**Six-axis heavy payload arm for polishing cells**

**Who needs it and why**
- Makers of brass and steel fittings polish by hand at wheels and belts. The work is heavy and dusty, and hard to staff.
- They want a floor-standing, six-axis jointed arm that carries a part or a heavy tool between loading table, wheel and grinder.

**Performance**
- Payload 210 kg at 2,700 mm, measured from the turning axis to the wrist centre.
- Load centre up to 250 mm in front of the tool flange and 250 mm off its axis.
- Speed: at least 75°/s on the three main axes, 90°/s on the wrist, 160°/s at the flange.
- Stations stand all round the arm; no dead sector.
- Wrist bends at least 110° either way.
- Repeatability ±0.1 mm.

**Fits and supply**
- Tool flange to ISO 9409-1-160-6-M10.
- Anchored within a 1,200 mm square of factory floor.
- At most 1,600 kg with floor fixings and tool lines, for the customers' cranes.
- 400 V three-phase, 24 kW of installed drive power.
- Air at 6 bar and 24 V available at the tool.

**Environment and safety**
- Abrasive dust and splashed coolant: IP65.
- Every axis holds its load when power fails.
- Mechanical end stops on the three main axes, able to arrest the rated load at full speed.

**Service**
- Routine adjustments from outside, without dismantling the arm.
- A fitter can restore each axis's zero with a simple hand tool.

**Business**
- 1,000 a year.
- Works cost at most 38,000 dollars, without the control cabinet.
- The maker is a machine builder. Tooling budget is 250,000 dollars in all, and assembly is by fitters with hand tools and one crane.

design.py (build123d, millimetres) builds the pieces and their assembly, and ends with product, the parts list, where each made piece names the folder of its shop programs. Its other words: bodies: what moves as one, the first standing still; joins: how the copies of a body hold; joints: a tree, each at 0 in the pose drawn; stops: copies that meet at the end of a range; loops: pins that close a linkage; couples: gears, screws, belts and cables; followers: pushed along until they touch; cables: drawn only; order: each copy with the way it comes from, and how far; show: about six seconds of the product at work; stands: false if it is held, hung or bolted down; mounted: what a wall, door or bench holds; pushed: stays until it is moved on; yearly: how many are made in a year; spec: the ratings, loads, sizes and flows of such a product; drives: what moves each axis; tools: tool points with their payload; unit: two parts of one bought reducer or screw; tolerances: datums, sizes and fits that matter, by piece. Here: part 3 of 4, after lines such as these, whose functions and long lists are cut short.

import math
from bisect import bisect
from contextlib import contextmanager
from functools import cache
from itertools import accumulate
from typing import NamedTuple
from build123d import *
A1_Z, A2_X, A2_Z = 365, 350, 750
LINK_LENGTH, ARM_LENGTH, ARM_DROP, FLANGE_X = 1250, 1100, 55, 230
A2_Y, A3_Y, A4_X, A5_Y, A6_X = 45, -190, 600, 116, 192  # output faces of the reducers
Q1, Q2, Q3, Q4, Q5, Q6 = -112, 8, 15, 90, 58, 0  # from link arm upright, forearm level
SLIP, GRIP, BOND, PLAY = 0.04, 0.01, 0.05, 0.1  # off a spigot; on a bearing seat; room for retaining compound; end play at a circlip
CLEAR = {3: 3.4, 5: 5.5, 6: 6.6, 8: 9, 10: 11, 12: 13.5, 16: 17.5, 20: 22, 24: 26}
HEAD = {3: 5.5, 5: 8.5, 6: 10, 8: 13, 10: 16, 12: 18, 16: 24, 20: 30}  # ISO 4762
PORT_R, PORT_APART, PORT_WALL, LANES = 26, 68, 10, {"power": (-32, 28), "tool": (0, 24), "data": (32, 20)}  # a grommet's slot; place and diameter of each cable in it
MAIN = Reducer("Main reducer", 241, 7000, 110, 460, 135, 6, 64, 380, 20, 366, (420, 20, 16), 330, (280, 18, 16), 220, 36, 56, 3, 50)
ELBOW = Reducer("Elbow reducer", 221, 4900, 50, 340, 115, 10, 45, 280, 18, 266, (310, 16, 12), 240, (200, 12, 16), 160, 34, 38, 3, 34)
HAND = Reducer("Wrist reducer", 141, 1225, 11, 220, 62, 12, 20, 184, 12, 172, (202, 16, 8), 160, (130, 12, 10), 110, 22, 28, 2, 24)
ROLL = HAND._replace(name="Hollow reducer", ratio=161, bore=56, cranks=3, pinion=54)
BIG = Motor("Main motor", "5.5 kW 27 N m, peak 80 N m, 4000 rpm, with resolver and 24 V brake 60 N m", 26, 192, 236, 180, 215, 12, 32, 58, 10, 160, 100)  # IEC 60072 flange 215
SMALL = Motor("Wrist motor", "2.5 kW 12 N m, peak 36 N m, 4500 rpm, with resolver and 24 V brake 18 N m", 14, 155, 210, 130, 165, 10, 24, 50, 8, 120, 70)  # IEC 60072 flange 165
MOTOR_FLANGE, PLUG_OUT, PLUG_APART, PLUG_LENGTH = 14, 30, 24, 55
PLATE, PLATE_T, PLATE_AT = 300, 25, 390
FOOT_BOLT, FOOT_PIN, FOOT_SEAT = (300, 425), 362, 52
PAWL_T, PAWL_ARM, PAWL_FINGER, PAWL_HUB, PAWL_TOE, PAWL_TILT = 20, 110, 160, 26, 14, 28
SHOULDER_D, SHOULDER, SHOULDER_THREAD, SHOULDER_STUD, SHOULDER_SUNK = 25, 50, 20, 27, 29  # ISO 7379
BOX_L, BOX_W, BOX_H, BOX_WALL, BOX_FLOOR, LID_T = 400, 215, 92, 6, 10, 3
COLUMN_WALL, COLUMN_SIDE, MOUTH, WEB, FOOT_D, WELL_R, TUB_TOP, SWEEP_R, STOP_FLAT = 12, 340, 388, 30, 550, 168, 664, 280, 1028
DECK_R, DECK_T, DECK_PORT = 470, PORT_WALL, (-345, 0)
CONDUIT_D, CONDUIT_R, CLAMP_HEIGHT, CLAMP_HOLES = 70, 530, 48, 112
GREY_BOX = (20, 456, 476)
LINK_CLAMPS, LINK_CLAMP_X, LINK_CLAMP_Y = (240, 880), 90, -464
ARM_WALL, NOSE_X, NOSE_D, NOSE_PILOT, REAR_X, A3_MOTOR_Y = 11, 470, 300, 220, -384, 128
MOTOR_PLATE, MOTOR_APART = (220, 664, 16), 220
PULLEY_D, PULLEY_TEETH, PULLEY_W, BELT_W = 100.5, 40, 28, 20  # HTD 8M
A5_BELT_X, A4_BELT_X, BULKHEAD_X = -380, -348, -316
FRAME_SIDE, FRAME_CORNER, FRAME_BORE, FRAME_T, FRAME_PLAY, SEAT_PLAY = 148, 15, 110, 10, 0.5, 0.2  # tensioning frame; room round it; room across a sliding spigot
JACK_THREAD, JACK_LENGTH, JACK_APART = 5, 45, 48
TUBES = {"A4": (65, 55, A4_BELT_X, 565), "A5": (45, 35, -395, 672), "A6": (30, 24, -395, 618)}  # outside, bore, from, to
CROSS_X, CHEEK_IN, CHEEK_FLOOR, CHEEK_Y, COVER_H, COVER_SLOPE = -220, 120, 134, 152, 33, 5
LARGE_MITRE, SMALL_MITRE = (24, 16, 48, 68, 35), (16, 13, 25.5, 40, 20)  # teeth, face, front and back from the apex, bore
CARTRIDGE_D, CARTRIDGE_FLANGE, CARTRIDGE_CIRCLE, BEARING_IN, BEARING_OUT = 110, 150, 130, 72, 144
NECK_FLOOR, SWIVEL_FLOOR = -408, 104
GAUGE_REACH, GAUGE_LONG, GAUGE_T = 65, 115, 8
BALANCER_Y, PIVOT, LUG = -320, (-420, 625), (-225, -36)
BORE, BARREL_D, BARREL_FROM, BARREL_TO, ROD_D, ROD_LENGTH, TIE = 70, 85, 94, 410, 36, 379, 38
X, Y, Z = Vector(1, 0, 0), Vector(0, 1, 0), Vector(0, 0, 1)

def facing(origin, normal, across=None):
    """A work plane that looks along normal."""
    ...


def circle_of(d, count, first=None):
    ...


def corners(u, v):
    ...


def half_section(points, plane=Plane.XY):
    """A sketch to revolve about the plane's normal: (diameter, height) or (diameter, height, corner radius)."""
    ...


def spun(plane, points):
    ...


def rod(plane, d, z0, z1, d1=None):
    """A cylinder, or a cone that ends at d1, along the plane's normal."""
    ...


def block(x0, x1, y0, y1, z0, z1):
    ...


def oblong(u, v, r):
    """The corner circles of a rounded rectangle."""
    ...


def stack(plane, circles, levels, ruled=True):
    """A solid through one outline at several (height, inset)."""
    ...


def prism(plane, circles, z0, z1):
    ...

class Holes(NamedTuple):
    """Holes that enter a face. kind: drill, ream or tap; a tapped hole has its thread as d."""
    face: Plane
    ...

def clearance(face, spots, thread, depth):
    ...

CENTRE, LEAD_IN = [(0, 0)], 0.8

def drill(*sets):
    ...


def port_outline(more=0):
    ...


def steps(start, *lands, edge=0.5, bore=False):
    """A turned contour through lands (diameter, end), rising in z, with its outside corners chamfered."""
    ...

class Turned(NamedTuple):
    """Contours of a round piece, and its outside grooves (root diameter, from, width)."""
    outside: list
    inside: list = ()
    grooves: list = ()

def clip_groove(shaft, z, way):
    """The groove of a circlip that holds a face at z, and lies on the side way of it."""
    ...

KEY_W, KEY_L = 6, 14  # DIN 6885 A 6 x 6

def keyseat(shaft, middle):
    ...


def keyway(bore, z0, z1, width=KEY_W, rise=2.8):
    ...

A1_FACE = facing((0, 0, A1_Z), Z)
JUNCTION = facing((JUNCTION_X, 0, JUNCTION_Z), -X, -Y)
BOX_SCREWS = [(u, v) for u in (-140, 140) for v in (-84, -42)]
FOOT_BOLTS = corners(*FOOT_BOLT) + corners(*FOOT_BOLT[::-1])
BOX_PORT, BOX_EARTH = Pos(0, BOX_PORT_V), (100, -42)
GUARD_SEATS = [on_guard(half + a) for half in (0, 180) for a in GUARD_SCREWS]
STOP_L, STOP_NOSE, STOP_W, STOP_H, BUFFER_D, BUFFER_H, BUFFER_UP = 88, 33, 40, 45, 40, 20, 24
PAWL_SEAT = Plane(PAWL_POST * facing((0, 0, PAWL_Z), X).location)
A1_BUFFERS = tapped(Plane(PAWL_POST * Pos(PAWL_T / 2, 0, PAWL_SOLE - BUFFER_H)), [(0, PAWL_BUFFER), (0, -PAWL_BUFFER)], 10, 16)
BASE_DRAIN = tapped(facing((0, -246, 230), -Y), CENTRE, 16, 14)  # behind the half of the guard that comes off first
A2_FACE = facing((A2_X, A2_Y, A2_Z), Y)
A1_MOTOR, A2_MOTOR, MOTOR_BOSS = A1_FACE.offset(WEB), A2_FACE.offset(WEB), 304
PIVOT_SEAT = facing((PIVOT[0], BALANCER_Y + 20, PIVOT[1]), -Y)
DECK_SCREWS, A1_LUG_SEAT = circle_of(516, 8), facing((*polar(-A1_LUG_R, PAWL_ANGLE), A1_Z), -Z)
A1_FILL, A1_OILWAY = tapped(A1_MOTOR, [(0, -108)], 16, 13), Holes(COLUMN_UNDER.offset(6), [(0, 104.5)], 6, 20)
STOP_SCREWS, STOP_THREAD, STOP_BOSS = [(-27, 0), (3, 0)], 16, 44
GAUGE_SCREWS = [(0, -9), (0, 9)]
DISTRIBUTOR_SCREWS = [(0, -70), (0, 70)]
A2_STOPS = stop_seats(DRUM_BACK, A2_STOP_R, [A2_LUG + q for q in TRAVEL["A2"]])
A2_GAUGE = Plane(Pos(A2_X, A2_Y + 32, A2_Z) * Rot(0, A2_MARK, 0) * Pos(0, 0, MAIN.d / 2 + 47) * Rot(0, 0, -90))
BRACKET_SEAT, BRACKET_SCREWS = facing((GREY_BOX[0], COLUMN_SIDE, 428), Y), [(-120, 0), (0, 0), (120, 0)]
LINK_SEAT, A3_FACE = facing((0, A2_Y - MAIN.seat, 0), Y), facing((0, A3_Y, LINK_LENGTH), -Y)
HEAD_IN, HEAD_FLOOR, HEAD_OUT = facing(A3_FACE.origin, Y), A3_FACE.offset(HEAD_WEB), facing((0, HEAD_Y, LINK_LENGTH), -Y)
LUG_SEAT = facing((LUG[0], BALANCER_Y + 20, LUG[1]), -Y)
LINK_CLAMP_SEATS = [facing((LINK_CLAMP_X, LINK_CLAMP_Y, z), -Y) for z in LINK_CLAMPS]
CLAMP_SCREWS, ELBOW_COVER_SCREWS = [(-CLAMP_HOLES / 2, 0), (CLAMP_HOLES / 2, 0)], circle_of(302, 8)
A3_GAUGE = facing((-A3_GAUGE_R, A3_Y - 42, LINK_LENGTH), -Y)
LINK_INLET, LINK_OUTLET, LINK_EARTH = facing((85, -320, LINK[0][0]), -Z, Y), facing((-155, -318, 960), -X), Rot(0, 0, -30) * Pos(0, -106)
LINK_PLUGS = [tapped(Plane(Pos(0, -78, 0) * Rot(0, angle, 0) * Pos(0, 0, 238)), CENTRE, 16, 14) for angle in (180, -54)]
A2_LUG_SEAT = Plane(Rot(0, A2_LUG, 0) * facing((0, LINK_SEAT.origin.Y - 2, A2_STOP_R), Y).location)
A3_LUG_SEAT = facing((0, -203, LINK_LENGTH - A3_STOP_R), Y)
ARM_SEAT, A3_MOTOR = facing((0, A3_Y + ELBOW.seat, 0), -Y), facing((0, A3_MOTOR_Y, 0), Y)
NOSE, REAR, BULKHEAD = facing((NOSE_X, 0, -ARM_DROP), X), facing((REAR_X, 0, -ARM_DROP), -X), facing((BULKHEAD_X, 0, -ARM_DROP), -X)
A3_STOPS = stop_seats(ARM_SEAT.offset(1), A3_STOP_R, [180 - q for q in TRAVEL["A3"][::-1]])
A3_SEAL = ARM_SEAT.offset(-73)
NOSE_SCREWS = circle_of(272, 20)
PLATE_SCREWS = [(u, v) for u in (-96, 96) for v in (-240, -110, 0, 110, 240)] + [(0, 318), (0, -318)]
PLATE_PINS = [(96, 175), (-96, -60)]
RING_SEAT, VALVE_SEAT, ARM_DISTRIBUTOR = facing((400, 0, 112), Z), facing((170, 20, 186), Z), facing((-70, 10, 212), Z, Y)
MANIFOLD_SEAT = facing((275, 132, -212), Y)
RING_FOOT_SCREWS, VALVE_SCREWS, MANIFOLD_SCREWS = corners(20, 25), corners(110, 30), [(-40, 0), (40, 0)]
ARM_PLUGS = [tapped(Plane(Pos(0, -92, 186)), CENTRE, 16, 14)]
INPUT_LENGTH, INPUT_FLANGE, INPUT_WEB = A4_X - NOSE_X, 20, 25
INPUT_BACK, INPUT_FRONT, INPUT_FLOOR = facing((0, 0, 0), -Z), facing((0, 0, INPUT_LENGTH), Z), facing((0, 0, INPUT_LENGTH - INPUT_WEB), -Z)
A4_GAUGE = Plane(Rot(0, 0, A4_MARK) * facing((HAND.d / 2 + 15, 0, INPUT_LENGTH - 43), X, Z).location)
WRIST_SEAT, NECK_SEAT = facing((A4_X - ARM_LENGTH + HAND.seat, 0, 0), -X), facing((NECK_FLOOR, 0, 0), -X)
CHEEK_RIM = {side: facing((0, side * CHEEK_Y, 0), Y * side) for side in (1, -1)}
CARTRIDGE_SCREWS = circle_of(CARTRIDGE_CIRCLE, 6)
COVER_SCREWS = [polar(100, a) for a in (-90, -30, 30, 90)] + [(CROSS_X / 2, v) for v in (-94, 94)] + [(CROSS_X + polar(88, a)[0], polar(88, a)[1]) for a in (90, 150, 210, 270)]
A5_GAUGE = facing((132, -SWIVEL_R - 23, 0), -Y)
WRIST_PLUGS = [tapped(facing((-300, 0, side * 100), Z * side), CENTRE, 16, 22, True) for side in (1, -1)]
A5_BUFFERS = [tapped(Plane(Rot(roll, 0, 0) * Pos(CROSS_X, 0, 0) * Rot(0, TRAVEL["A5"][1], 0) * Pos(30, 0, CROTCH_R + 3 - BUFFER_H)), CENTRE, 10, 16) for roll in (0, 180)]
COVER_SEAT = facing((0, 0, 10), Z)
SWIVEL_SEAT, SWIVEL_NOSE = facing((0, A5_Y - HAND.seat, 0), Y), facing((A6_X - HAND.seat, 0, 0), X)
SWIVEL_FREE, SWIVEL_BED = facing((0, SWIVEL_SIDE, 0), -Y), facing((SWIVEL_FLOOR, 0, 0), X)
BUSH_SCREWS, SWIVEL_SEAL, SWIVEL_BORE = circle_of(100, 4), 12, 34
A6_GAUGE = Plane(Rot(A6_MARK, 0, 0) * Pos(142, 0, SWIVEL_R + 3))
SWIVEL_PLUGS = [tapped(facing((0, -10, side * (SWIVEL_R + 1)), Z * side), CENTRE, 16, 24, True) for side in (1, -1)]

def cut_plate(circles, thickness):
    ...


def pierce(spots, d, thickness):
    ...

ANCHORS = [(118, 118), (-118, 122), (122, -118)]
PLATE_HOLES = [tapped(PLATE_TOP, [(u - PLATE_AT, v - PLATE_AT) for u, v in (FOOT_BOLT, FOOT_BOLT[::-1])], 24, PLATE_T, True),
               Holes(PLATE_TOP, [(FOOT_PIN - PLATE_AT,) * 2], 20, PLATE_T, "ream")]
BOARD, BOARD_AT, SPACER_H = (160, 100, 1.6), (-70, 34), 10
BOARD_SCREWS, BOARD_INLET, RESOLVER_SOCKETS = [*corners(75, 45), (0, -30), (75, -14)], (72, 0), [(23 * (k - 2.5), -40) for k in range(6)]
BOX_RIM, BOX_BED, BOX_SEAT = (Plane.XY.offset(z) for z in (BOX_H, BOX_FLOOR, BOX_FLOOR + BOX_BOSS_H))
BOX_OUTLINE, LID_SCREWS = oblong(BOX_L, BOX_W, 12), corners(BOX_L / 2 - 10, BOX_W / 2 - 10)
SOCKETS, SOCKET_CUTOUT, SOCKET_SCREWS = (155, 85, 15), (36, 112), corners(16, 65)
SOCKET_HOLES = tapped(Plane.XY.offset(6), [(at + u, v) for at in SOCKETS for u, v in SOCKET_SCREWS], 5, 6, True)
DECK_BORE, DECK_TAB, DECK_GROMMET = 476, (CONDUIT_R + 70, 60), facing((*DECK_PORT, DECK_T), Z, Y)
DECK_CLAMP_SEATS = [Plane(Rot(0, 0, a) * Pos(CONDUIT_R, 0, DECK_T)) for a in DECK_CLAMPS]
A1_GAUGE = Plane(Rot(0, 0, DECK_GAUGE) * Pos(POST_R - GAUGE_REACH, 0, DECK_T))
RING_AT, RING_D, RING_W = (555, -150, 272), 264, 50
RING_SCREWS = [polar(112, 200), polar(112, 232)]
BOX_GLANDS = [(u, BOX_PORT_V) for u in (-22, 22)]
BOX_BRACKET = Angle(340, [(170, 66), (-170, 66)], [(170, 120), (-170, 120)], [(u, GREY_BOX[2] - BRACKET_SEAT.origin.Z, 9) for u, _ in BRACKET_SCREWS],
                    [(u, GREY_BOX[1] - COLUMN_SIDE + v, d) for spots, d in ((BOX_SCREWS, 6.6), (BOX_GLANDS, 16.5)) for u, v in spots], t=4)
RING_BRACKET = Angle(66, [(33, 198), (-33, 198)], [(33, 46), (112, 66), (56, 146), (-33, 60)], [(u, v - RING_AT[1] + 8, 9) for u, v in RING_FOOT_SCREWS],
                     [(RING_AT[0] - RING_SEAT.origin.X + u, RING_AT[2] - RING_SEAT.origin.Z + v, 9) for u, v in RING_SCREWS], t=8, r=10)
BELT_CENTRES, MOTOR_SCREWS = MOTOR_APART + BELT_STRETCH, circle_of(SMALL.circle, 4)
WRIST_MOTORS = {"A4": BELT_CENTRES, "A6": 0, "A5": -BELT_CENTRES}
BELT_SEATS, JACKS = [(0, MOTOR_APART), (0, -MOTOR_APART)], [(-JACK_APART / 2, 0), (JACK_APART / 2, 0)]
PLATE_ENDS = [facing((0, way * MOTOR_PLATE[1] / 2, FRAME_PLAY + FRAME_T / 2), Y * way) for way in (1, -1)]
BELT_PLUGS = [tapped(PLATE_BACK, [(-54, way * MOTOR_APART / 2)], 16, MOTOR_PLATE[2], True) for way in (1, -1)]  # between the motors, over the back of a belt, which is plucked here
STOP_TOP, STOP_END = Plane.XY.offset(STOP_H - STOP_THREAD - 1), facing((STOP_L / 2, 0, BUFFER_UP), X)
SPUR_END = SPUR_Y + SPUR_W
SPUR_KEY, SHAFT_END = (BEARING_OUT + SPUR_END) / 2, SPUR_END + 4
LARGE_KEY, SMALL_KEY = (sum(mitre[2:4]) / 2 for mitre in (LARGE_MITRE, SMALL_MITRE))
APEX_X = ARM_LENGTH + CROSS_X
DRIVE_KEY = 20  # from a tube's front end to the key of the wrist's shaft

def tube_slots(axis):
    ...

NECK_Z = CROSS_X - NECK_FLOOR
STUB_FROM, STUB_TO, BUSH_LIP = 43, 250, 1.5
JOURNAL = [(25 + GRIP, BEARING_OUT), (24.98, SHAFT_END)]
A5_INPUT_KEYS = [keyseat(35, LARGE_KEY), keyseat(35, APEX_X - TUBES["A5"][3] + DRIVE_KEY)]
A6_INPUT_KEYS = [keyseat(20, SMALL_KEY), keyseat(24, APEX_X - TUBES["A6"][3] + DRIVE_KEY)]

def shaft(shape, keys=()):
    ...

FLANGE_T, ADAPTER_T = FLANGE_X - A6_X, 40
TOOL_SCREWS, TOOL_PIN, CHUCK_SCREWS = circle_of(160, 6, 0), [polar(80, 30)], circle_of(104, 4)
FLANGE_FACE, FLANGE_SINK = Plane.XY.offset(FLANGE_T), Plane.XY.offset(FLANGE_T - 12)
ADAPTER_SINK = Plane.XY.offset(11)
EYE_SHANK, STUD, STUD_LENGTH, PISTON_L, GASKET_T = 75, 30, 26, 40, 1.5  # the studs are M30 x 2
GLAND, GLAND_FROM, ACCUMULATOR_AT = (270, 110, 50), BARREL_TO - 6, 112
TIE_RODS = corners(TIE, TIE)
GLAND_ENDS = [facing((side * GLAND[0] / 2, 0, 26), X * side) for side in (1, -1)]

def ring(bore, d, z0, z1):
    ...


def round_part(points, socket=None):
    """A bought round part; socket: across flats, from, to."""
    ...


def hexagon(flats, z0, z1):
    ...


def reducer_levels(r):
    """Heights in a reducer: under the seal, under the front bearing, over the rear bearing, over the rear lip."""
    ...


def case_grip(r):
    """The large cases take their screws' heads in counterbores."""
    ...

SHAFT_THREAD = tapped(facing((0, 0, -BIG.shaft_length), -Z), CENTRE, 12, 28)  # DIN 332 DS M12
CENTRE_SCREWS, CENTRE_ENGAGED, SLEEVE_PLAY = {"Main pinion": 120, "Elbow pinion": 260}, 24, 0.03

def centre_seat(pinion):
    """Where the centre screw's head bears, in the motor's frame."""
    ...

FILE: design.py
def make_a5_pinion():
    return shaft(Turned(steps(A5_Y - HAND.height - 3, (HAND.pinion, A5_Y - 9.5), (30, A5_Y - 8), *JOURNAL), grooves=[clip_groove(25, SPUR_END, 1)]), [keyseat(25, SPUR_KEY)])


def make_a6_pinion():
    lands = steps(18, (19.98, SMALL_MITRE[3]), (31, BEARING_IN), (25 + GRIP, SWIVEL_FLOOR + 16), (HAND.pinion, A6_X - 9))
    return shaft(Turned(lands, grooves=[clip_groove(20, SMALL_MITRE[2], -1), clip_groove(25, SWIVEL_FLOOR + 10, 1)]), [keyseat(20, SMALL_KEY)])


def motor_levels(m):
    """Heights in a motor: stack from and to, brake from, 4 short of the rear bearing, rear bearing, where the brake ends."""
    return 30, m.length - 78, m.length - 68, m.length - 42, m.length - 38


def plug_places(m):
    return [Pos(m.side / 2 + PLUG_OUT, v, m.length - 45) for v in (-PLUG_APART, PLUG_APART)]


def make_motor_housing(m):
    notch, rear = m.circle / 2 / math.sqrt(2) - HEAD[m.thread] / 2 - 4, motor_levels(m)[4]
    with BuildPart() as housing:
        with BuildSketch():
            Rectangle(m.side, m.side)
            Circle(m.circle / 2 + 14, mode=Mode.INTERSECT)
        extrude(amount=m.length)
        chamfer(housing.faces().sort_by(Axis.Z)[-1].edges(), 4)
        with BuildSketch(Plane.XY.offset(MOTOR_FLANGE)), Locations(corners(notch + 30, notch + 30)):
            RectangleRounded(60, 60, 12)
        extrude(amount=m.length, mode=Mode.SUBTRACT)
        add([rod(Plane.XY, m.spigot - SLIP, -3.5, 0), spun(Plane.XY.offset(m.length), [(0, 0), (92, 0), (90, 3), (44, 3), (44, 12, 2), (0, 12)])])
        for at in plug_places(m):  # angled M23 sockets
            add([at * block(-PLUG_OUT - 1, 0, -13, 13, 8, 34), at * spun(Plane.XY, [(0, -10), (23, -10), (23, 0), (28, 0), (28, 36, 8), (0, 36)])])
        revolve(half_section([(0, -4), (m.shaft + 4, -4), (m.shaft + 4, 2), (72, 2), (72, 18), (m.stator, 18), (m.stator, rear), (72, rear), (72, m.length - 4), (0, m.length - 4)]), Axis.Z, mode=Mode.SUBTRACT)
        drill(clearance(Plane.XY.offset(MOTOR_FLANGE), circle_of(m.circle, 4), m.thread, MOTOR_FLANGE))
    return housing.part


def make_motor_rotor(m):
    low, high, _, _, rear = motor_levels(m)
    with BuildPart() as rotor:
        revolve(half_section([(0, -m.shaft_length), (m.shaft, -m.shaft_length), (m.shaft, 2), (35, 2), (35, 18.05), (42, 18.05), (42, low), (m.rotor, low), (m.rotor, high), (42, high), (42, rear - 0.05),
                              (35, rear - 0.05), (35, rear + 16), (20, rear + 16), (20, m.length - 6), (0, m.length - 6)]), Axis.Z)
        add(prism(facing((m.shaft / 2 - 4, 0, 0), X, Z), [(-10 - m.key / 2, 0, m.key / 2), (3 + m.key / 2 - m.shaft_length, 0, m.key / 2)], 0, 7))
        if m is BIG:
            drill(SHAFT_THREAD)
    return rotor.part


def make_motor_stator(m):
    low, high, *_ = motor_levels(m)
    bore, coil = m.rotor + 2, m.stator - 12
    return round_part([(bore, low), (bore + 8, low), (bore + 8, low - 9, 3), (coil, low - 9, 3), (coil, low), (m.stator, low), (m.stator, high), (coil, high), (coil, high + 9, 3), (bore + 8, high + 9, 3), (bore + 8, high), (bore, high)])


def make_motor_brake(m):
    return ring(43, m.stator - 10, motor_levels(m)[2], motor_levels(m)[4])


def make_motor_resolver(m):
    return ring(21, 56, m.length - 18, m.length - 4)


def make_motor_plug():
    return round_part([(0, -10), (23, -10), (23, 0), (29, 0), (29, -22), (26, -24), (26, 8 - PLUG_LENGTH), (20, -PLUG_LENGTH), (0, -PLUG_LENGTH)])


HUB_END = 70


def make_pulley(bore):
    """HTD 8M pulley with keyway and set screw. The motors' have a long hub; the tubes' have flanges."""
    on_motor = bore == SMALL.shaft
    with BuildPart() as pulley:
        with BuildSketch():
            Circle(PULLEY_D / 2)
            with PolarLocations(PULLEY_D / 2 - 0.8, PULLEY_TEETH):
                Circle(2.6, mode=Mode.SUBTRACT)
        extrude(amount=PULLEY_W)
        add(rod(Plane.XY, 56, PULLEY_W, HUB_END) if on_motor else [rod(Plane.XY, 108, z, z + 2) for z in (0, PULLEY_W - 2)])
        add(rod(Plane.XY, bore + SLIP, 0, HUB_END), mode=Mode.SUBTRACT)
        keyway(bore, 0, HUB_END, SMALL.key if on_motor else KEY_W, 3.3)
        for z in (PULLEY_W / 2, HUB_END - PULLEY_W / 2)[:1 + on_motor]:
            add(rod(facing((0, 0, z), -X), 6, 0, 60), mode=Mode.SUBTRACT)
    return pulley.part


def make_belt():
    # Only the back of the belt, without its 95 teeth
    with BuildPart() as belt:
        with BuildSketch(), Locations((0, BELT_CENTRES / 2)):
            SlotCenterToCenter(BELT_CENTRES, PULLEY_D + 4.5, 90)
            SlotCenterToCenter(BELT_CENTRES, PULLEY_D + 0.1, 90, mode=Mode.SUBTRACT)
        extrude(amount=BELT_W / 2, both=True)
    return belt.part


def make_rod_end():
    """The housing of a hydraulic rod end; its eye lies along y."""
    with BuildPart() as end:
        Cylinder(46, 33, rotation=(90, 0, 0))
        add(spun(Plane.XY, [(0, 34), (32, 34), (48, 48), (48, EYE_SHANK), (STUD, EYE_SHANK), (STUD, 46.5), (0, 46.5)]))
        add(spun(facing((0, 0, 0), Y), [(0, -20), (47, -20), (47, -11.05), (54.06, -11.05), (54.06, 11.05), (47, 11.05), (47, 20), (0, 20)]), mode=Mode.SUBTRACT)
    return end.part


def make_rod_end_ring():
    return round_part([(40, 0), (46, 0), (46, 9), (54, 9), (54, 31), (46, 31), (46, 40), (40, 40)])


def make_accumulator():
    return round_part([(8, -16), (20, -16), (20, 0), (36, 0), (36, 20), (110, 20, 36), (110, 170, 40), (24, 170), (24, 182), (0, 182), (0, 164), (100, 164, 36), (100, 26, 32), (8, 26)])


def make_pressure_gauge():
    return round_part([(0, -8), (12, -8), (12, 0), (19, 0), (19, 6), (40, 6), (40, 22, 2), (0, 22)])


def make_filling_valve():
    return round_part([(0, -8), (12, -8), (12, 0), (16, 0), (16, 24, 2), (0, 24)]) + hexagon(19, 0, 8)


def make_buffer():
    return round_part([(0, -13), (10, -13), (10, 0), (BUFFER_D, 0), (BUFFER_D - 4, BUFFER_H, 4), (0, BUFFER_H)])


def make_oil_plug():
    return round_part([(0, -10), (16, -10), (16, 0), (22, 0), (22, 3), (0, 3)], (8, -4, 3))


def make_zeroing_cartridge(reach):
    """A spring plunger under a slotted cap."""
    return round_part([(0, -reach), (6, 3 - reach), (6, -12), (16, -12), (16, 0), (22, 0), (22, 6), (26, 6), (26, 15), (24, 16), (0, 16)]) - block(-14, 14, -1, 1, 14, 16)


def make_grommet():
    """Split, with a flange and a lip; its slot squeezes it onto the cables. In the link arm the middle way is spare."""
    with BuildPart() as grommet:
        add(stack(Plane.XY, port_outline(), [(-PORT_WALL - 6, 1), (-PORT_WALL, -2)]))
        add([prism(Plane.XY, port_outline(0.3), -PORT_WALL, 0), prism(Plane.XY, port_outline(6), 0, 5)])
        add([rod(Plane((u, 0, 0)), d, -PORT_WALL - 6, 5) for u, d in LANES.values()], mode=Mode.SUBTRACT)
    return grommet.part


def make_cable_gland():
    return round_part([(0, -8), (16, -8), (16, 0), (15.2, 3.5), (15.2, 5.5), (21.2, 5.5), (21.2, 19), (15.2, 25), (0, 25)]) + hexagon(19, 0, 3.5) - rod(Plane.XY, 10, -8, 25)


EARTH_LUG_END = Pos(0, -9, 4) * Rot(-30, 0, 0) * Pos(0, -16, 0)


def make_earth_lug():
    with BuildPart() as lug:
        cut_plate([(0, 0, 6), (0, -9, 4)], 1.5)
        add(EARTH_LUG_END * rod(facing((0, 0, 0), Y), 8, 0, 16))
        pierce(CENTRE, 6.4, 1.5)
    return lug.part


def make_conduit_clamp():
    with BuildPart() as clamp:
        with BuildSketch(Plane.XZ):
            Rectangle(CLAMP_HOLES + 22, 10, align=(Align.CENTER, Align.MIN))
            Rectangle(70, 30, align=(Align.CENTER, Align.MIN))
            with Locations((0, CLAMP_HEIGHT)):
                Circle(46)
                Circle(CONDUIT_D / 2 + 0.1, mode=Mode.SUBTRACT)
        extrude(amount=17, both=True)
        pierce(CLAMP_SCREWS, CLEAR[8], 10)
    return clamp.part


DECK_CONDUIT, RIB = (0, 144), 18  # the conduit is one length: its two clamped runs are pieces, and those that bend are among the cables


def corrugated(place, length, bore):
    """Corrugated conduit: place gives the plane across it at a distance along it."""
    ribs = [(k * RIB + s, d) for k in range(int(length / RIB)) for s, d in ((0, CONDUIT_D - 7), (RIB / 2, CONDUIT_D))]
    return Solid.make_loft([Wire.make_circle(d / 2, place(s)) for s, d in ribs], ruled=True) - bore


def make_column_conduit():
    def place(s):
        return Plane(Rot(0, 0, math.degrees(s / CONDUIT_R)) * facing((CONDUIT_R, 0, 0), Y).location)

    return corrugated(place, math.radians(DECK_CONDUIT[1]) * CONDUIT_R, Solid.revolve(Face(Wire.make_circle(29.5, place(-10))), DECK_CONDUIT[1] + 3, Axis.Z))


def make_link_conduit():
    count = (LINK_CLAMPS[1] - LINK_CLAMPS[0] + 80) // RIB
    ribs = [(d, k * RIB + s) for k in range(count) for s, d in ((0, CONDUIT_D - 7), (RIB / 2, CONDUIT_D))]
    return round_part([(59, 0), *ribs, (59, ribs[-1][1])])


def make_socket():
    """Bulkhead housing and insert of a heavy-duty connector."""
    with BuildPart() as socket:
        cut_plate(oblong(45, 142, 4), 4)
        add([prism(Plane.XY, oblong(43, 118, 5), 4, 28), block(-17, 17, -54, 54, -22, 40)])
        pierce(SOCKET_SCREWS, CLEAR[5], 4)
    return socket.part


def make_hood():
    with BuildPart() as hood:
        add(stack(Plane.XY, oblong(45, 120, 8), [(28, 0), (92, 0), (104, 5)]))
        add(spun(Plane.XY, [(0, 100), (42, 100), (42, 124), (34, 128), (30, 165), (0, 165)]))
        add(block(-17, 17, -54, 54, 28, 40), mode=Mode.SUBTRACT)
    return hood.part


DISTRIBUTOR_PORTS = [facing((60, v, z), X) for z in (62, 28) for v in (-45, -15, 15, 45)]
DISTRIBUTOR_INLETS = [facing((-60, v, 48), -X) for v in (-26, 26)]


def make_distributor():
    with BuildPart() as box:
        cut_plate(oblong(40, 160, 8), 4)
        add(stack(Plane.XY, oblong(100, 124, 8), [(0, 0), (80, 0), (84, 4)]))
        add([rod(port, 22, -12, 0) for port in DISTRIBUTOR_PORTS] + [rod(port, 42, -12, 0) for port in DISTRIBUTOR_INLETS])
        pierce(DISTRIBUTOR_SCREWS, CLEAR[6], 4)
    return box.part


VALVE_PORTS = [facing((124, v, z), X) for v, z in ((-12, 14), (12, 14), (-12, 31), (12, 31))]  # air in, air out, 24 V in, 24 V out


def make_valve_block():
    with BuildPart() as valves:
        cut_plate(oblong(240, 80, 6), 4)
        add(block(-100, 100, -38, 38, 4, 40))
        with Locations((0, 0, 66)), GridLocations(32, 0, 6, 1):
            Box(26, 100, 52)
        with Locations((0, 26, 104)), GridLocations(32, 0, 6, 1):
            Box(20, 30, 24)
        add([rod(port, 16, -25, 0) for port in VALVE_PORTS])
        pierce(VALVE_SCREWS, CLEAR[6], 4)
    return valves.part


MANIFOLD_PORTS = [facing((u, -40, z), -Y) for z in (92, 62) for u in (72, 24, -24, -72)]


def make_hose_manifold():
    with BuildPart() as manifold:
        add([block(-52, 52, -15, 15, 0, 8), block(-25, 25, -12, 12, 8, 46), block(-88, 88, -12, 12, 46, 108)])
        add([rod(port, 18, -85, 0) for port in MANIFOLD_PORTS])
        pierce(MANIFOLD_SCREWS, CLEAR[8], 8)
        drill(Holes(Plane.XY.offset(108), MANIFOLD_SCREWS, 13.5, 70))
    return manifold.part


CHUCK_L, CHUCK_SOCKET = 46, 22.5  # the 24 V socket stands so many degrees beside the air inlet


def make_chuck():
    with BuildPart() as chuck:
        revolve(half_section([(0, 0), (122, 0), (122, 12), (84, 12), (84, CHUCK_L, 6), (26, CHUCK_L), (26, CHUCK_L + 24), (0, CHUCK_L + 24)]), Axis.Z)
        add([rod(Plane(Rot(0, 0, a) * facing((0, 0, 28), -X).location), 14, 38, 56) for a in (0, CHUCK_SOCKET)])
        pierce(CHUCK_SCREWS, CLEAR[8], 12)
    return chuck.part


def make_tap_body():
    with BuildPart() as tap:
        revolve(half_section([(0, 0), (52, 0), (48, 62, 10), (0, 62)]), Axis.Z)
        add(spun(facing((0, 0, 36), X), [(0, 0), (44, 0), (38, 170), (0, 170)]))
        add(spun(Plane((176, 0, 0)), [(0, 10), (54, 10, 12), (54, 68), (34, 68), (34, 40), (0, 40)]))
        add(rod(Plane.XY, 26, 0, 30), mode=Mode.SUBTRACT)
    return tap.part


ON_BASE = Pos(0, 0, PLATE_T)
ON_COLUMN = ON_BASE * Rot(0, 0, Q1)
ON_LINK = ON_COLUMN * Pos(A2_X, 0, A2_Z) * Rot(0, Q2, 0)
ON_ARM = ON_LINK * Pos(0, 0, LINK_LENGTH) * Rot(0, Q3, 0)
ON_WRIST = ON_ARM * Pos(ARM_LENGTH, 0, -ARM_DROP) * Rot(Q4, 0, 0)
ON_SWIVEL = ON_WRIST * Rot(0, Q5, 0)
ON_FLANGE = ON_SWIVEL * Rot(Q6, 0, 0)
ON_DECK, ON_INPUT = ON_COLUMN * Pos(0, 0, A1_Z - DECK_T), ON_ARM * NOSE.location

ON_JUNCTION, ON_PAWL, ON_TOOL = ON_BASE * JUNCTION.location, ON_BASE * PAWL_SEAT.location, ON_FLANGE * facing((FLANGE_X, 0, 0), X).location


def point(frame, *p):
    return [round(v, 4) for v in (frame * Pos(*(p or (0, 0, 0)))).position]


def heading(frame, way=Z):
    return [round(v, 8) for v in (frame * Pos(way)).position - frame.position]


# Frames of the wrist's shafts: z runs along the shaft, x toward its keys.
HALF_LARGE, HALF_SMALL = 180 / LARGE_MITRE[0], 180 / SMALL_MITRE[0]
ON_TUBE = {axis: ON_WRIST * facing((-ARM_LENGTH, 0, 0), X).location * Rot(0, 0, roll) for axis, roll in (("A4", 0), ("A5", -HALF_LARGE), ("A6", 180 - HALF_SMALL))}
ON_STUB = {axis: ON_TUBE[axis] * facing((0, 0, APEX_X), -Z).location for axis in ("A5", "A6")}
ON_CROSS, ON_IDLER, ON_PIVOT = ({side: ON_WRIST * facing((x, 0, 0), Y * side).location for side in (1, -1)} for x in (CROSS_X, CROSS_X / 2, 0))
ON_A6_PINION = ON_SWIVEL * facing((0, 0, 0), X, -Y).location * Rot(0, 0, HALF_SMALL - Q5)
ON_MOTOR = {"A1": ON_COLUMN * A1_MOTOR.location * Rot(0, 0, 180), "A2": ON_COLUMN * A2_MOTOR.location * Rot(0, 0, 90), "A3": ON_ARM * A3_MOTOR.location * Rot(0, 0, 180),
            **{axis: ON_ARM * REAR.location * Pos(0, v, MOTOR_PLATE[2]) for axis, v in WRIST_MOTORS.items()}}
ON_BOX_GROMMET = ON_JUNCTION * BOX_PORT * Pos(0, 0, BOX_FLOOR) * Rot(0, 0, 180)
EARTHS = {"base": ON_JUNCTION * BOX_SEAT.location * Pos(*BOX_EARTH) * Rot(0, 0, 180), "link arm": ON_LINK * HEAD_FLOOR.location * LINK_EARTH}
LUG_AT = (ON_COLUMN.inverse() * ON_LINK * Pos(LUG[0], BALANCER_Y, LUG[1])).position
BALANCER_SPAN = LUG_AT - Vector(PIVOT[0], BALANCER_Y, PIVOT[1])
ON_CYLINDER = ON_COLUMN * Pos(PIVOT[0], BALANCER_Y, PIVOT[1]) * Rot(0, math.degrees(math.atan2(BALANCER_SPAN.X, BALANCER_SPAN.Z)), 0)
PISTON_AT = BALANCER_SPAN.length - EYE_SHANK - ROD_LENGTH
ON_ROD = ON_CYLINDER * Pos(0, 0, PISTON_AT)

# ================================================================== order of assembly
PLACES, BODIES, JOINS, STEPS, SCREWS, COPY = {}, {"base": []}, [], [[]], {}, {}


def place(piece, on, at):
    PLACES.setdefault(piece, []).append(at)
    BODIES.setdefault(on, []).append(name := f"{piece}-{len(PLACES[piece])}")
    return name


def step(names, at, way, travel, **words):
    STEPS[-1].append({"put": names, **(words or ({"from": heading(at, way), "travel": travel} if STEPS[-1] else {}))})


def put(piece, on, at, way=Z, travel=200, join=None, **words):
    """One copy goes on a body, coming along way in its own frame; join: (other copy, how)."""
    step([name := place(piece, on, at)], at, way, travel, **words)
    if join:
        JOINS.append([name, *join])
    return name


def screws(on, at, spots, d, length, travel=120, sideways=False, locked=False):
    """sideways: each comes in from outside its bolt circle."""
    SCREWS[piece := f"Cap screw M{d}x{length}" + ", thread lock" * locked] = d, length
    names = [place(piece, on, at * Pos(*spot)) for spot in spots]
    if not sideways:
        return step(names, at, Z, travel)
    for name, spot in zip(names, spots):
        step([name], at, Z, travel, path=[heading(at, Z * travel), heading(at, Vector(spot) * 2)])


@contextmanager
def group(name, at, way=Z, travel=300):
    """What is put inside is built aside, and then goes on as one."""
    STEPS.append([])
    yield
    built = STEPS.pop()
    STEPS[-1] += [{"group": name, "steps": built}, {"put": [f"@{name}"], "from": heading(at, way), "travel": travel}]


def up(at, z):
    return at * Pos(0, 0, z)


def over(at, z=0):
    """The same place, z further on, turned over."""
    return at * Pos(0, 0, z) * Rot(180, 0, 0)


def fit_reducer(axis, r, case_on, case_at, carrier_on, carrier_at):
    seal, front, rear, lip = reducer_levels(r)
    COPY[axis, "case"] = place(f"{r.name} case", case_on, case_at)
    names = [COPY[axis, "case"], place(f"{r.name} carrier", carrier_on, carrier_at), place(f"{r.name} lip seal", case_on, case_at), place(f"{r.name} O-ring", case_on, up(case_at, -r.seat - 5))]
    names += [place(f"{r.name} bearing", case_on, at) for at in (over(case_at, seal), up(case_at, lip))]
    names += [place(f"{r.name} disc", carrier_on, up(carrier_at, z)) for z in (rear + 1, (rear + front) / 2 + 0.5)]
    COPY[axis, "output"] = names[axis in ("A1", "A6")]
    step(names, case_at, Z, 200)
    d, count, m = r.case_bolts
    screws(case_on, up(case_at, case_grip(r) - r.seat), circle_of(d, count), m, {16: 70, 12: 55, 8: 35}[m])


def carrier_screws(r, on, at, travel=300):
    d, count, m = r.carrier_bolts
    screws(on, at, circle_of(d, count), m, {16: 55, 10: 40}[m], travel)


def motor_unit(axis, m, on, rotor_on, rotor_at=None, travel=200):
    at = ON_MOTOR[axis]
    COPY[axis, "stator"], COPY[axis, "rotor"] = place(f"{m.name} stator", on, at), place(f"{m.name} rotor", rotor_on, rotor_at or at)
    names = [place(f"{m.name} {part}", on, at) for part in ("housing", "brake", "resolver")] + [place(f"{m.name} bearing", on, up(at, z)) for z in (2, motor_levels(m)[4])]
    step([*names, COPY[axis, "stator"], COPY[axis, "rotor"]], at, Z, travel)


def motor_plugs(axis, m, on):
    step([place("Motor plug", on, ON_MOTOR[axis] * at) for at in plug_places(m)], ON_MOTOR[axis], -Z, 20)


def motor_screws(axis, m, on):
    screws(on, up(ON_MOTOR[axis], MOTOR_FLANGE), circle_of(m.circle, 4), m.thread, 30, 300)


def fit_main_motor(axis, on, pinion, travel):
    with group(f"{axis} motor", ON_MOTOR[axis], Z, travel):
        motor_unit(axis, BIG, on, f"{axis} rotor")
        motor_plugs(axis, BIG, on)
        COPY[axis, "pinion"] = put(pinion, f"{axis} rotor", ON_MOTOR[axis], -Z, 80)
        screws(f"{axis} rotor", over(ON_MOTOR[axis], centre_seat(pinion)), CENTRE, SHAFT_THREAD.d, CENTRE_SCREWS[pinion], 300, locked=True)
    motor_screws(axis, BIG, on)


def bearing(size, at, inner_on, shaft_copy, outer_on, seat_copy, way=Z, travel=150, how="press"):
    """Both rings of a bearing; each is joined to the copy named."""
    names = [place(f"Bearing {size} inner ring", inner_on, at), place(f"Bearing {size} outer ring", outer_on, at)]
    step(names, at, way, travel)
    JOINS.extend([name, other, how] for name, other in zip(names, (shaft_copy, seat_copy)) if other)
    return names


def key(on, at, seat, shaft_copy):
    put("Parallel key", on, at * Pos(seat.floor, 0, seat.middle), X, 12, (shaft_copy, "press"))


def circlip(d, on, at, z, way, shaft_copy):
    put(f"Circlip {d}", on, up(at, clip_groove(d, z, way)[1] + PLAY / 2), Z * way, 60, (shaft_copy, "snap"))


def fit_mitre(mitre, on, at, shaft_copy):
    _, _, front, back, bore = mitre
    key(on, at, keyseat(bore, (front + back) / 2), shaft_copy)
    COPY[on, "mitre"] = put("Large mitre gear" if mitre is LARGE_MITRE else "Small mitre gear", on, at, -Z, 60)
    circlip(bore, on, at, front, -1, shaft_copy)


def fit_spur(on, at, shaft_copy):
    key(on, at, keyseat(25, SPUR_KEY), shaft_copy)
    COPY[on, "spur"] = put("Spur gear", on, at, Z, 60)
    circlip(25, on, at, SPUR_END, 1, shaft_copy)


def fit_cross_shaft(on, at, piece, mitre):
    with group(f"{on} unit", at):
        axle = put(piece, on, at)
        fit_mitre(mitre, on, at, axle)
        inner = bearing("6005 NR", over(at, BEARING_IN + 12), on, axle, "wrist", None, -Z)
        COPY[on, "cartridge"] = put("Side cartridge", "wrist", at, join=(inner[1], "press"))
        bearing("6005 NR", up(at, BEARING_OUT - 12), on, axle, "wrist", COPY[on, "cartridge"])
    screws("wrist", up(at, CHEEK_FLOOR + 8), CARTRIDGE_SCREWS, 8, 20)
    return axle


def fit_gauge(on, at, cartridge, reach=GAUGE_REACH):
    put("Zeroing bracket" if reach == GAUGE_REACH else "Long zeroing bracket", on, at, travel=40)
    screws(on, up(at, GAUGE_T), GAUGE_SCREWS, 6, 16, 40)
    put(cartridge, on, at * Pos(reach, 0, GAUGE_T), travel=60)


def fit_stops(on, frame, seats):
    for seat in seats:
        put("Stop block", on, at := frame * seat.location)
        screws(on, at * STOP_TOP.location, STOP_SCREWS, STOP_THREAD, 55)
        put("Stop buffer", on, at * STOP_END.location, travel=20)


def fit_plugs(on, frame, plugs):
    for plug in plugs:
        put("Oil plug", on, frame * plug.mouths[0].location, travel=30)


def fit_buffers(on, frame, seats):
    return [put("Stop buffer", on, frame * seat.location, travel=200) for seat in seats]


def fit_grommet(on, at, wall):
    put("Harness grommet", on, at, travel=20, join=(wall, "snap"))


def fit_earth(on):
    put("Earth lug", on, EARTHS[on], travel=100)
    screws(on, up(EARTHS[on], 1.5), CENTRE, 6, 20 if on == "base" else 12)


def set_screw(on, at, bore, z=PULLEY_W / 2):
    put("Set screw", on, at * facing((-bore / 2 - 12, 0, z), -X).location, travel=50)


def build_base():
    plates = [Rot(0, 0, 90 * k) * Pos(PLATE_AT, PLATE_AT, 0) for k in range(4)]
    step(names := [place("Floor plate", "base", at) for at in plates], ON_BASE, Z, 0)
    for name, at in zip(names, plates):
        step([place("Resin anchor", "base", at * Pos(*spot, PLATE_T)) for spot in ANCHORS], at, Z, 60)
    for name, at in zip(names[::2], plates[::2]):
        put("Locating pin", "base", at * Pos(*PLATE_HOLES[1].spots[0], PLATE_T - 20), join=(name, "press"))
    with group("base frame", ON_BASE):
        put("Base", "base", ON_BASE)
        fit_plugs("base", ON_BASE, [BASE_DRAIN])
    for piece, z in (("Foot washer", FOOT_SEAT), ("Foot bolt", FOOT_SEAT + 4)):
        step([place(piece, "base", ON_BASE * Pos(*spot, z)) for spot in FOOT_BOLTS], ON_BASE, Z, 150)
    fit_reducer("A1", MAIN, "base", ON_BASE * A1_FACE.location, "column", ON_COLUMN * A1_FACE.location)
    COPY["A1", "buffers"] = fit_buffers("base", ON_BASE, A1_BUFFERS.mouths)
    put("Tilting stop", "A1 stop", up(ON_PAWL, (SHOULDER - SHOULDER_SUNK - PAWL_T) / 2) * Rot(0, 0, PAWL_TILT), travel=400)
    put("Shoulder screw", "base", up(ON_PAWL, -SHOULDER_SUNK), travel=400)
    for half in (0, 180):
        put("Cable guard", "base", ON_BASE * Rot(0, 0, half), Z, 400)
    for seat in GUARD_SEATS:
        screws("base", ON_BASE * seat.location, CENTRE, 6, 12, 30)
    box = put("Junction box", "base", ON_JUNCTION)
    screws("base", ON_JUNCTION * BOX_SEAT.location, BOX_SCREWS, 6, 20)
    fit_grommet("base", ON_BOX_GROMMET, box)
    fit_earth("base")
    board = ON_JUNCTION * Pos(*BOARD_AT, BOX_FLOOR + SPACER_H)
    step([place("Board spacer", "base", board * Pos(*spot, -SPACER_H)) for spot in BOARD_SCREWS], board, Z, 120)
    put("Resolver board", "base", board)
    screws("base", up(board, BOARD[2]), BOARD_SCREWS, 3, 6)
    put("Connector plate", "base", up(ON_JUNCTION, BOX_H))
    screws("base", panel := up(ON_JUNCTION, BOX_H + SOCKET_HOLES.depth), LID_SCREWS, 6, 16)
    for u in SOCKETS:
        socket = put("Connector socket", "base", panel * Pos(u, 0))
        screws("base", panel * Pos(u, 0, 4), SOCKET_SCREWS, 5, 10)
        put("Connector hood", "base", panel * Pos(u, 0), join=(socket, "press"))  # it plugs in, and two levers latch it


def build_column():
    with group("rotating column", ON_COLUMN):
        column = put("Column", "column", ON_COLUMN)
        deck = put("Deck", "column", ON_DECK, -Z)
        screws("column", over(ON_DECK), DECK_SCREWS, 8, 20)
        fit_grommet("column", ON_DECK * DECK_GROMMET.location, deck)
        fit_plugs("column", ON_COLUMN, [A1_FILL])
        COPY["A1", "lug"] = put("Stop lug", "column", ON_COLUMN * A1_LUG_SEAT.location, join=(column, "glue"))
        fit_stops("column", ON_COLUMN, A2_STOPS)
    carrier_screws(MAIN, "column", ON_COLUMN * A1_MOTOR.location, 700)
    fit_main_motor("A1", "column", "Main pinion", 750)


def build_link_arm():
    with group("link arm unit", ON_LINK, -Y):
        link = put("Link arm", "link arm", ON_LINK)
        for port in (LINK_INLET, LINK_OUTLET):
            fit_grommet("link arm", ON_LINK * port.location, link)
        fit_reducer("A2", MAIN, "link arm", ON_LINK * LINK_SEAT.offset(MAIN.seat).location, "column", ON_COLUMN * A2_FACE.location)
        for seat in (A2_LUG_SEAT, A3_LUG_SEAT):
            put("Stop lug", "link arm", ON_LINK * seat.location, join=(link, "glue"))
        fit_plugs("link arm", ON_LINK, LINK_PLUGS)
    carrier_screws(MAIN, "column", ON_COLUMN * A2_MOTOR.location, 350)
    fit_main_motor("A2", "column", "Main pinion", 400)


def build_forearm():
    with group("forearm unit", ON_ARM, Y):
        arm = put("Forearm", "forearm", ON_ARM)
        put("Elbow shaft seal", "forearm", ON_ARM * A3_SEAL.location, join=(arm, "press"))
        fit_reducer("A3", ELBOW, "forearm", ON_ARM * ARM_SEAT.offset(ELBOW.seat).location, "link arm", ON_LINK * A3_FACE.location)
        fit_stops("forearm", ON_ARM, A3_STOPS)
        fit_plugs("forearm", ON_ARM, ARM_PLUGS)
        for axis, belt_x in (("A4", A4_BELT_X), ("A5", A5_BELT_X)):
            on, at = f"{axis} shaft", ON_TUBE[axis]
            with group(f"{axis} tube unit", at, -Z, 1200):
                COPY[axis, "tube"] = put(f"{axis} drive tube", on, at)
                if axis == "A4":
                    bearing("6013", up(at, BULKHEAD_X), on, COPY[axis, "tube"], "forearm", arm, -Z, how="glue")  # retaining compound; these bearings locate the tubes
                else:
                    bearing("61809", up(at, A4_BELT_X), on, COPY[axis, "tube"], "A4 shaft", COPY["A4", "tube"], -Z, how="glue")
                key(on, at, tube_slots(axis)[0], COPY[axis, "tube"])
                COPY[axis, "pulley"] = put(f"{axis} tube pulley", on, up(at, belt_x), -Z)
                set_screw(on, up(at, belt_x), TUBES[axis][0])
            COPY[axis, "belt"] = put("Toothed belt", "forearm", ON_ARM * REAR.offset(REAR_X - belt_x - PULLEY_W / 2).location * Rot(0, 0, 180 * (axis == "A5")), in_place="wound")  # endless, laid over its pulleys
        put("A6 drive tube", "A6 shaft", ON_TUBE["A6"], -Z, 1200)
        rear = ON_ARM * REAR.location
        du, dv, _ = Vector(PLATE_PINS[0]) - Vector(PLATE_PINS[1])
        for piece, spot in zip(("Dowel 8", "Diamond pin 8"), PLATE_PINS):
            put(piece, "forearm", rear * Pos(*spot, -11) * Rot(0, 0, math.degrees(math.atan2(dv, du))), join=(arm, "press"))
        with group("motor plate unit", rear, Z, 200):
            put("Motor plate", "forearm", rear)
            for half, plate_end in zip((0, 180), PLATE_ENDS):
                put("Tensioning frame", "forearm", rear * Rot(0, 0, half) * Pos(0, BELT_CENTRES, FRAME_PLAY), -Z, 30)
                screws("forearm", rear * plate_end.location, JACKS, JACK_THREAD, JACK_LENGTH, 60, locked=True)  # their lock is a clamping patch, DIN 267-28, so that they can be reset
        screws("forearm", up(rear, MOTOR_PLATE[2]), PLATE_SCREWS, 8, 30)
        for axis in ("A4", "A5"):
            on, face_x = f"{axis} rotor", REAR_X - MOTOR_PLATE[2]
            with group(f"{axis} motor", ON_MOTOR[axis]):
                motor_unit(axis, SMALL, "forearm", on)
                at = up(ON_MOTOR[axis], face_x - A4_BELT_X - PULLEY_W) if axis == "A4" else over(ON_MOTOR[axis], face_x - A5_BELT_X)
                COPY[axis, "motor pulley"] = put("Motor pulley", on, at, -Z if axis == "A4" else Z)
                set_screw(on, at, SMALL.shaft, HUB_END - PULLEY_W / 2 if axis == "A4" else PULLEY_W / 2)
            motor_screws(axis, SMALL, "forearm")  # tightened once the belt is tensioned; it is plucked through its hole in the plate
        motor_unit("A6", SMALL, "forearm", "A6 shaft", over(ON_TUBE["A6"], REAR_X - MOTOR_PLATE[2]))
        motor_screws("A6", SMALL, "forearm")
        for axis in WRIST_MOTORS:
            motor_plugs(axis, SMALL, "forearm")
        fit_plugs("forearm", rear, BELT_PLUGS)
    carrier_screws(ELBOW, "link arm", ON_LINK * HEAD_FLOOR.location)
    fit_earth("link arm")
    put("Elbow cover", "link arm", ON_LINK * HEAD_OUT.location)
    screws("link arm", ON_LINK * HEAD_OUT.offset(LID_T).location, ELBOW_COVER_SCREWS, 6, 12)
    fit_main_motor("A3", "forearm", "Elbow pinion", 400)


def build_swivel():
    nose, on = ON_SWIVEL * facing((0, 0, 0), X).location, "A6 pinion"
    housing = put("Swivel housing", "swivel", ON_SWIVEL)
    fit_plugs("swivel", ON_SWIVEL, SWIVEL_PLUGS)
    with group("A6 pinion unit", nose):
        COPY["A6", "pinion"] = pinion = put("A6 pinion", on, ON_A6_PINION)
        fit_mitre(SMALL_MITRE, on, ON_A6_PINION, pinion)
        inner = bearing("6005 NR", over(nose, BEARING_IN + 12), on, pinion, "swivel", None, -Z)
        bush = put("Swivel bush", "swivel", nose, join=(inner[1], "press"))
        bearing("6005 NR", up(nose, SWIVEL_FLOOR - 2), on, pinion, "swivel", bush)
        circlip(25, on, ON_A6_PINION, SWIVEL_FLOOR + 10, 1, pinion)
    screws("swivel", up(nose, SWIVEL_FLOOR + 8), BUSH_SCREWS, 6, 20)
    flange = up(ON_TOOL, -FLANGE_T)
    fit_reducer("A6", HAND, "swivel", up(nose, A6_X), "flange", flange)
    put("Tool flange", "flange", flange)
    carrier_screws(HAND, "flange", flange * FLANGE_SINK.location)
    fit_reducer("A5", HAND, "swivel", ON_SWIVEL * SWIVEL_SEAT.offset(HAND.seat).location, "wrist", up(ON_PIVOT[1], A5_Y))
    inner, _ = bearing("6016", ON_SWIVEL * SWIVEL_FREE.offset(-SWIVEL_BORE).location, "wrist", None, "swivel", housing)
    put("Swivel shaft seal", "swivel", ON_SWIVEL * SWIVEL_FREE.offset(-SWIVEL_SEAL).location, join=(housing, "press"))
    return inner


def build_input_shafts():
    at, neck = ON_STUB["A5"], ON_WRIST * facing((CROSS_X, 0, 0), -X).location
    with group("input shafts", neck, Z, 400):
        outer = put("A5 input shaft", "A5 shaft", at)
        put("Flanged bush", "A5 shaft", up(at, STUB_TO), join=(outer, "press"))
        put("Flanged bush", "A5 shaft", over(at, STUB_FROM), join=(outer, "press"))
        circlip(35, "A5 shaft", at, NECK_Z + 10, 1, outer)
        rear = bearing("6007 NR", up(at, NECK_Z - 4), "A5 shaft", outer, "wrist", None, -Z, 200)
        cartridge = put("Neck cartridge", "wrist", neck, -Z, join=(rear[1], "press"))
        bearing("6007 NR", over(at, LARGE_MITRE[3] + 14), "A5 shaft", outer, "wrist", cartridge)
        fit_mitre(LARGE_MITRE, "A5 shaft", at, outer)
        key("A5 shaft", at, A5_INPUT_KEYS[1], outer)
        inner = put("A6 input shaft", "A6 shaft", at := ON_STUB["A6"], Z, 300)
        put("Circlip 20", "A6 shaft", up(at, SMALL_MITRE[3] + PLAY / 2), -Z, 60, (inner, "snap"))
        fit_mitre(SMALL_MITRE, "A6 shaft", at, inner)
        put("A6 shaft seal", "A5 shaft", up(at, STUB_TO + 2), join=(COPY["A5", "tube"], "press"))
        key("A6 shaft", at, A6_INPUT_KEYS[1], inner)
    screws("wrist", up(neck, NECK_Z + 8), CARTRIDGE_SCREWS, 8, 20)


def build_wrist():
    with group("in-line wrist", ON_WRIST, X, 400):
        fork = put("Wrist body", "wrist", ON_WRIST)
        fit_plugs("wrist", ON_WRIST, WRIST_PLUGS)
        fit_buffers("wrist", ON_WRIST, [seat.face for seat in A5_BUFFERS])
        build_input_shafts()
        with group("swivel unit", ON_WRIST, X):
            trunnion = build_swivel()
        axles = {on: fit_cross_shaft(on, at, piece, mitre) for on, at, piece, mitre in (
            ("A5 cross shaft", ON_CROSS[1], "A5 cross shaft", LARGE_MITRE), ("A6 cross shaft", ON_CROSS[-1], "A6 cross shaft", SMALL_MITRE), ("A6 pivot shaft", ON_PIVOT[-1], "A6 cross shaft", SMALL_MITRE))}
        JOINS.append([trunnion, COPY["A6 pivot shaft", "cartridge"], "press"])
        with group("A5 pinion unit", at := ON_PIVOT[1]):
            COPY["A5", "pinion"] = axles["A5 pinion"] = pinion = put("A5 pinion", "A5 pinion", at)
            inner = bearing("6005 NR", over(at, A5_Y + 4), "A5 pinion", pinion, "wrist", None, -Z)
            bush = put("Pilot bush", "wrist", at, join=(inner[1], "press"))
            bearing("6005 NR", up(at, BEARING_OUT - 12), "A5 pinion", pinion, "wrist", bush)
        carrier_screws(HAND, "wrist", up(at, CHEEK_FLOOR + 8))
        for side, cross, idler, pivot in ((1, "A5 cross shaft", "A5 idler", "A5 pinion"), (-1, "A6 cross shaft", "A6 idler", "A6 pivot shaft")):
            post = put("Idler post", "wrist", ON_IDLER[side], join=(fork, "press"))
            fit_spur(cross, ON_CROSS[side], axles[cross])
            fit_spur(pivot, ON_PIVOT[side], axles[pivot])
            with group(f"{idler} unit", ON_IDLER[side]):
                COPY[idler, "spur"] = put("Idler gear", idler, ON_IDLER[side])
                bearing("6005", up(ON_IDLER[side], SPUR_END - 12), "wrist", post, idler, COPY[idler, "spur"])
            circlip(25, "wrist", ON_IDLER[side], SPUR_END, 1, post)
            put("Cheek cover", "wrist", rim := ON_WRIST * CHEEK_RIM[side].location)
            screws("wrist", rim * COVER_SEAT.location, COVER_SCREWS, 6, 20)
        fit_reducer("A4", ROLL, "wrist", ON_WRIST * WRIST_SEAT.offset(ROLL.seat).location, "forearm", over(ON_INPUT, INPUT_LENGTH))
        with group("input housing unit", ON_INPUT, -Z):
            housing = put("Input housing", "forearm", ON_INPUT)
            inner, _ = bearing("61911", up(ON_INPUT, INPUT_LENGTH - 12), "A4 shaft", None, "forearm", housing, -Z)
            put("Wrist shaft seal", "forearm", up(ON_INPUT, INPUT_LENGTH - 22), -Z, join=(housing, "press"))
            COPY["A4", "pinion"] = put("A4 pinion", "A4 shaft", ON_TUBE["A4"], -Z, join=(inner, "press"))
            put("A5 tube seal", "A4 shaft", up(ON_TUBE["A4"], TUBES["A4"][3] - 2 * DRIVE_KEY), -Z, join=(COPY["A4", "pinion"], "press"))
        carrier_screws(ROLL, "forearm", ON_INPUT * INPUT_FLOOR.location)
    screws("forearm", up(ON_INPUT, INPUT_FLANGE), NOSE_SCREWS, 10, 40, 50, sideways=True)


def build_counterbalance():
    eyes = [("column", ON_COLUMN * PIVOT_SEAT.location, "cylinder", ON_CYLINDER), ("link arm", ON_LINK * LUG_SEAT.location, "rod", over(ON_CYLINDER, BALANCER_SPAN.length))]
    with group("counterbalance", ON_CYLINDER, -X, 500):
        put("Balancer foot", "cylinder", ON_CYLINDER)
        put("Balancer barrel", "cylinder", ON_CYLINDER)
        with group("piston unit", ON_ROD, Z, 400):
            put("Piston", "rod", ON_ROD)
            put("Piston seal", "rod", up(ON_ROD, 19.9), travel=40)
            put("Piston rod", "rod", ON_ROD)
        with group("head unit", gland := up(ON_CYLINDER, GLAND_FROM)):
            head = put("Balancer head", "cylinder", gland)
            put("Rod seal", "cylinder", up(gland, 8), -Z, join=(head, "press"))
            put("Barrel gasket", "cylinder", up(gland, 6), -Z)
            for side in (1, -1):
                put("Accumulator", "cylinder", over(gland) * Pos(side * ACCUMULATOR_AT, 0))
            for piece, end in zip(("Filling valve", "Pressure gauge"), GLAND_ENDS):
                put(piece, "cylinder", gland * end.location)
        for piece, z in (("Tie rod", EYE_SHANK + 395), ("Tie rod nut", GLAND_FROM + GLAND[2])):
            step([place(piece, "cylinder", ON_CYLINDER * Pos(*spot, z)) for spot in TIE_RODS], ON_CYLINDER, Z, 450)
        for ring_on, ring_at, on, at in eyes:
            step([place("Rod end", on, at), place("Rod end ring", ring_on, ring_at)], at, -Z, 60)
    for on, at, _, _ in eyes:
        put("Balancer pin", on, at)
        screws(on, up(at, 65), CENTRE, 12, 120, 200)


ON_RING = ON_ARM * facing(RING_AT, Y).location
ON_CHUCK = up(ON_TOOL, ADAPTER_T)
ON_DISTRIBUTOR, ON_VALVES, ON_MANIFOLD = (ON_ARM * seat.location for seat in (ARM_DISTRIBUTOR, VALVE_SEAT, MANIFOLD_SEAT))


def build_outfit():
    fit_gauge("column", ON_DECK * A1_GAUGE.location, "Zeroing cartridge")
    fit_gauge("column", ON_COLUMN * A2_GAUGE.location, "Long zeroing cartridge", GAUGE_LONG)
    put("Long zeroing cartridge", "link arm", ON_LINK * A3_GAUGE.location)
    fit_gauge("forearm", ON_INPUT * A4_GAUGE.location, "Zeroing cartridge", GAUGE_LONG)
    put("Zeroing cartridge", "wrist", ON_WRIST * A5_GAUGE.location)
    fit_gauge("swivel", ON_SWIVEL * A6_GAUGE.location, "Zeroing cartridge")
    put("Box bracket", "column", ON_COLUMN * facing((GREY_BOX[0], COLUMN_SIDE, GREY_BOX[2]), Y).location)
    screws("column", ON_COLUMN * BRACKET_SEAT.offset(BOX_BRACKET.t).location, BRACKET_SCREWS, 8, 16, 300)
    for on, frame, seats, piece, at in (("column", ON_DECK, DECK_CLAMP_SEATS, "Column conduit", up(ON_DECK, DECK_T + CLAMP_HEIGHT)),
                                        ("link arm", ON_LINK, LINK_CLAMP_SEATS, "Link conduit", ON_LINK * Pos(LINK_CLAMP_X, LINK_CLAMP_Y - CLAMP_HEIGHT, LINK_CLAMPS[0] - 36))):
        clamps = []
        for seat in seats:
            clamps.append(put("Conduit clamp", on, frame * seat.location, travel=20))
            screws(on, up(frame * seat.location, 10), CLAMP_SCREWS, 8, 20, 110)
        conduit = put(piece, on, at, in_place="threaded")  # laid into hinged clips, which are then shut
        JOINS.extend([clamp, conduit, "clamp"] for clamp in clamps)
    put("Terminal box", "column", box := ON_COLUMN * Pos(*GREY_BOX))
    screws("column", box * BOX_SEAT.location, BOX_SCREWS, 6, 25)
    step([place("Box nut", "column", over(box * Pos(*spot), -BOX_BRACKET.t)) for spot in BOX_SCREWS], box, -Z, 20)
    step([place("Cable gland", "column", over(box * Pos(*spot), -BOX_BRACKET.t)) for spot in BOX_GLANDS], box, -Z, 20)
    step([place("Gland nut", "column", box * Pos(*spot)) for spot in BOX_GLANDS], box, Z, 120)
    put("Box lid", "column", up(box, BOX_H))
    screws("column", up(box, BOX_H + LID_T), LID_SCREWS, 6, 12)
    put("Ring bracket", "forearm", ON_ARM * RING_SEAT.location * Pos(0, RING_AT[1] - RING_BRACKET.t))
    screws("forearm", ON_ARM * RING_SEAT.offset(RING_BRACKET.t).location, RING_FOOT_SCREWS, 8, 20, locked=True)
    put("Guide ring", "forearm", ON_RING)
    screws("forearm", over(ON_RING, -RING_BRACKET.t), RING_SCREWS, 8, 30)
    for piece, at, spots, grip, d, length in (("Harness distributor", ON_DISTRIBUTOR, DISTRIBUTOR_SCREWS, 4, 6, 12), ("Valve block", ON_VALVES, VALVE_SCREWS, 4, 6, 12), ("Hose manifold", ON_MANIFOLD, MANIFOLD_SCREWS, 8, 8, 20)):
        put(piece, "forearm", at)
        screws("forearm", up(at, grip), spots, d, length, 150)
    put("Diamond pin 10", "flange", ON_TOOL * facing((*TOOL_PIN[0], -11), Z, Vector(TOOL_PIN[0])).location, join=("Tool flange-1", "press"))
    put("Tool adapter", "flange", ON_TOOL)
    screws("flange", ON_TOOL * ADAPTER_SINK.location, TOOL_SCREWS, 10, 25)
    chuck = put("Mandrel chuck", "flange", ON_CHUCK)
    screws("flange", up(ON_CHUCK, 12), CHUCK_SCREWS, 8, 25)
    put("Tap body", "flange", up(ON_CHUCK, CHUCK_L) * Rot(0, 0, 200), join=(chuck, "clamp"))  # air spreads the mandrel in its bore


for build in (build_base, build_column, build_link_arm, build_forearm, build_wrist, build_counterbalance, build_outfit):
    build()

# ================================================================== cables and hoses
# Supply, all from the control cabinet, which is left out:
#   Motor power, 3 x 400 V from six servo drives, 40 A peak (A1 to A3, 4 mm2) and 20 A peak (A4 to A6, 2.5 mm2), with earth: first socket, motor harness.
#   Brakes, 24 V, 3 x 1.5 A (A1 to A3) and 3 x 1 A from the brake output, on cores of the motor harness. The two-channel stop circuit cuts the drives and drops the brakes.
#   Resolver board, 24 V, 0.3 A, and its RS-485 line: second socket. The board excites and reads the six resolvers through the data harness.
#   Tool supply, 24 V, 2 A and air at 6 bar: third socket, grey terminal box, corrugated conduit, valve block, coiled hose and lead to the mandrel.
#   Earth: a lead each to the base and the link arm; the motors' earth cores bond column and forearm. The cabinet fuses every rail.
FRAMES = {"base": ON_BASE, "column": ON_COLUMN, "link arm": ON_LINK, "forearm": ON_ARM, "wrist": ON_WRIST}
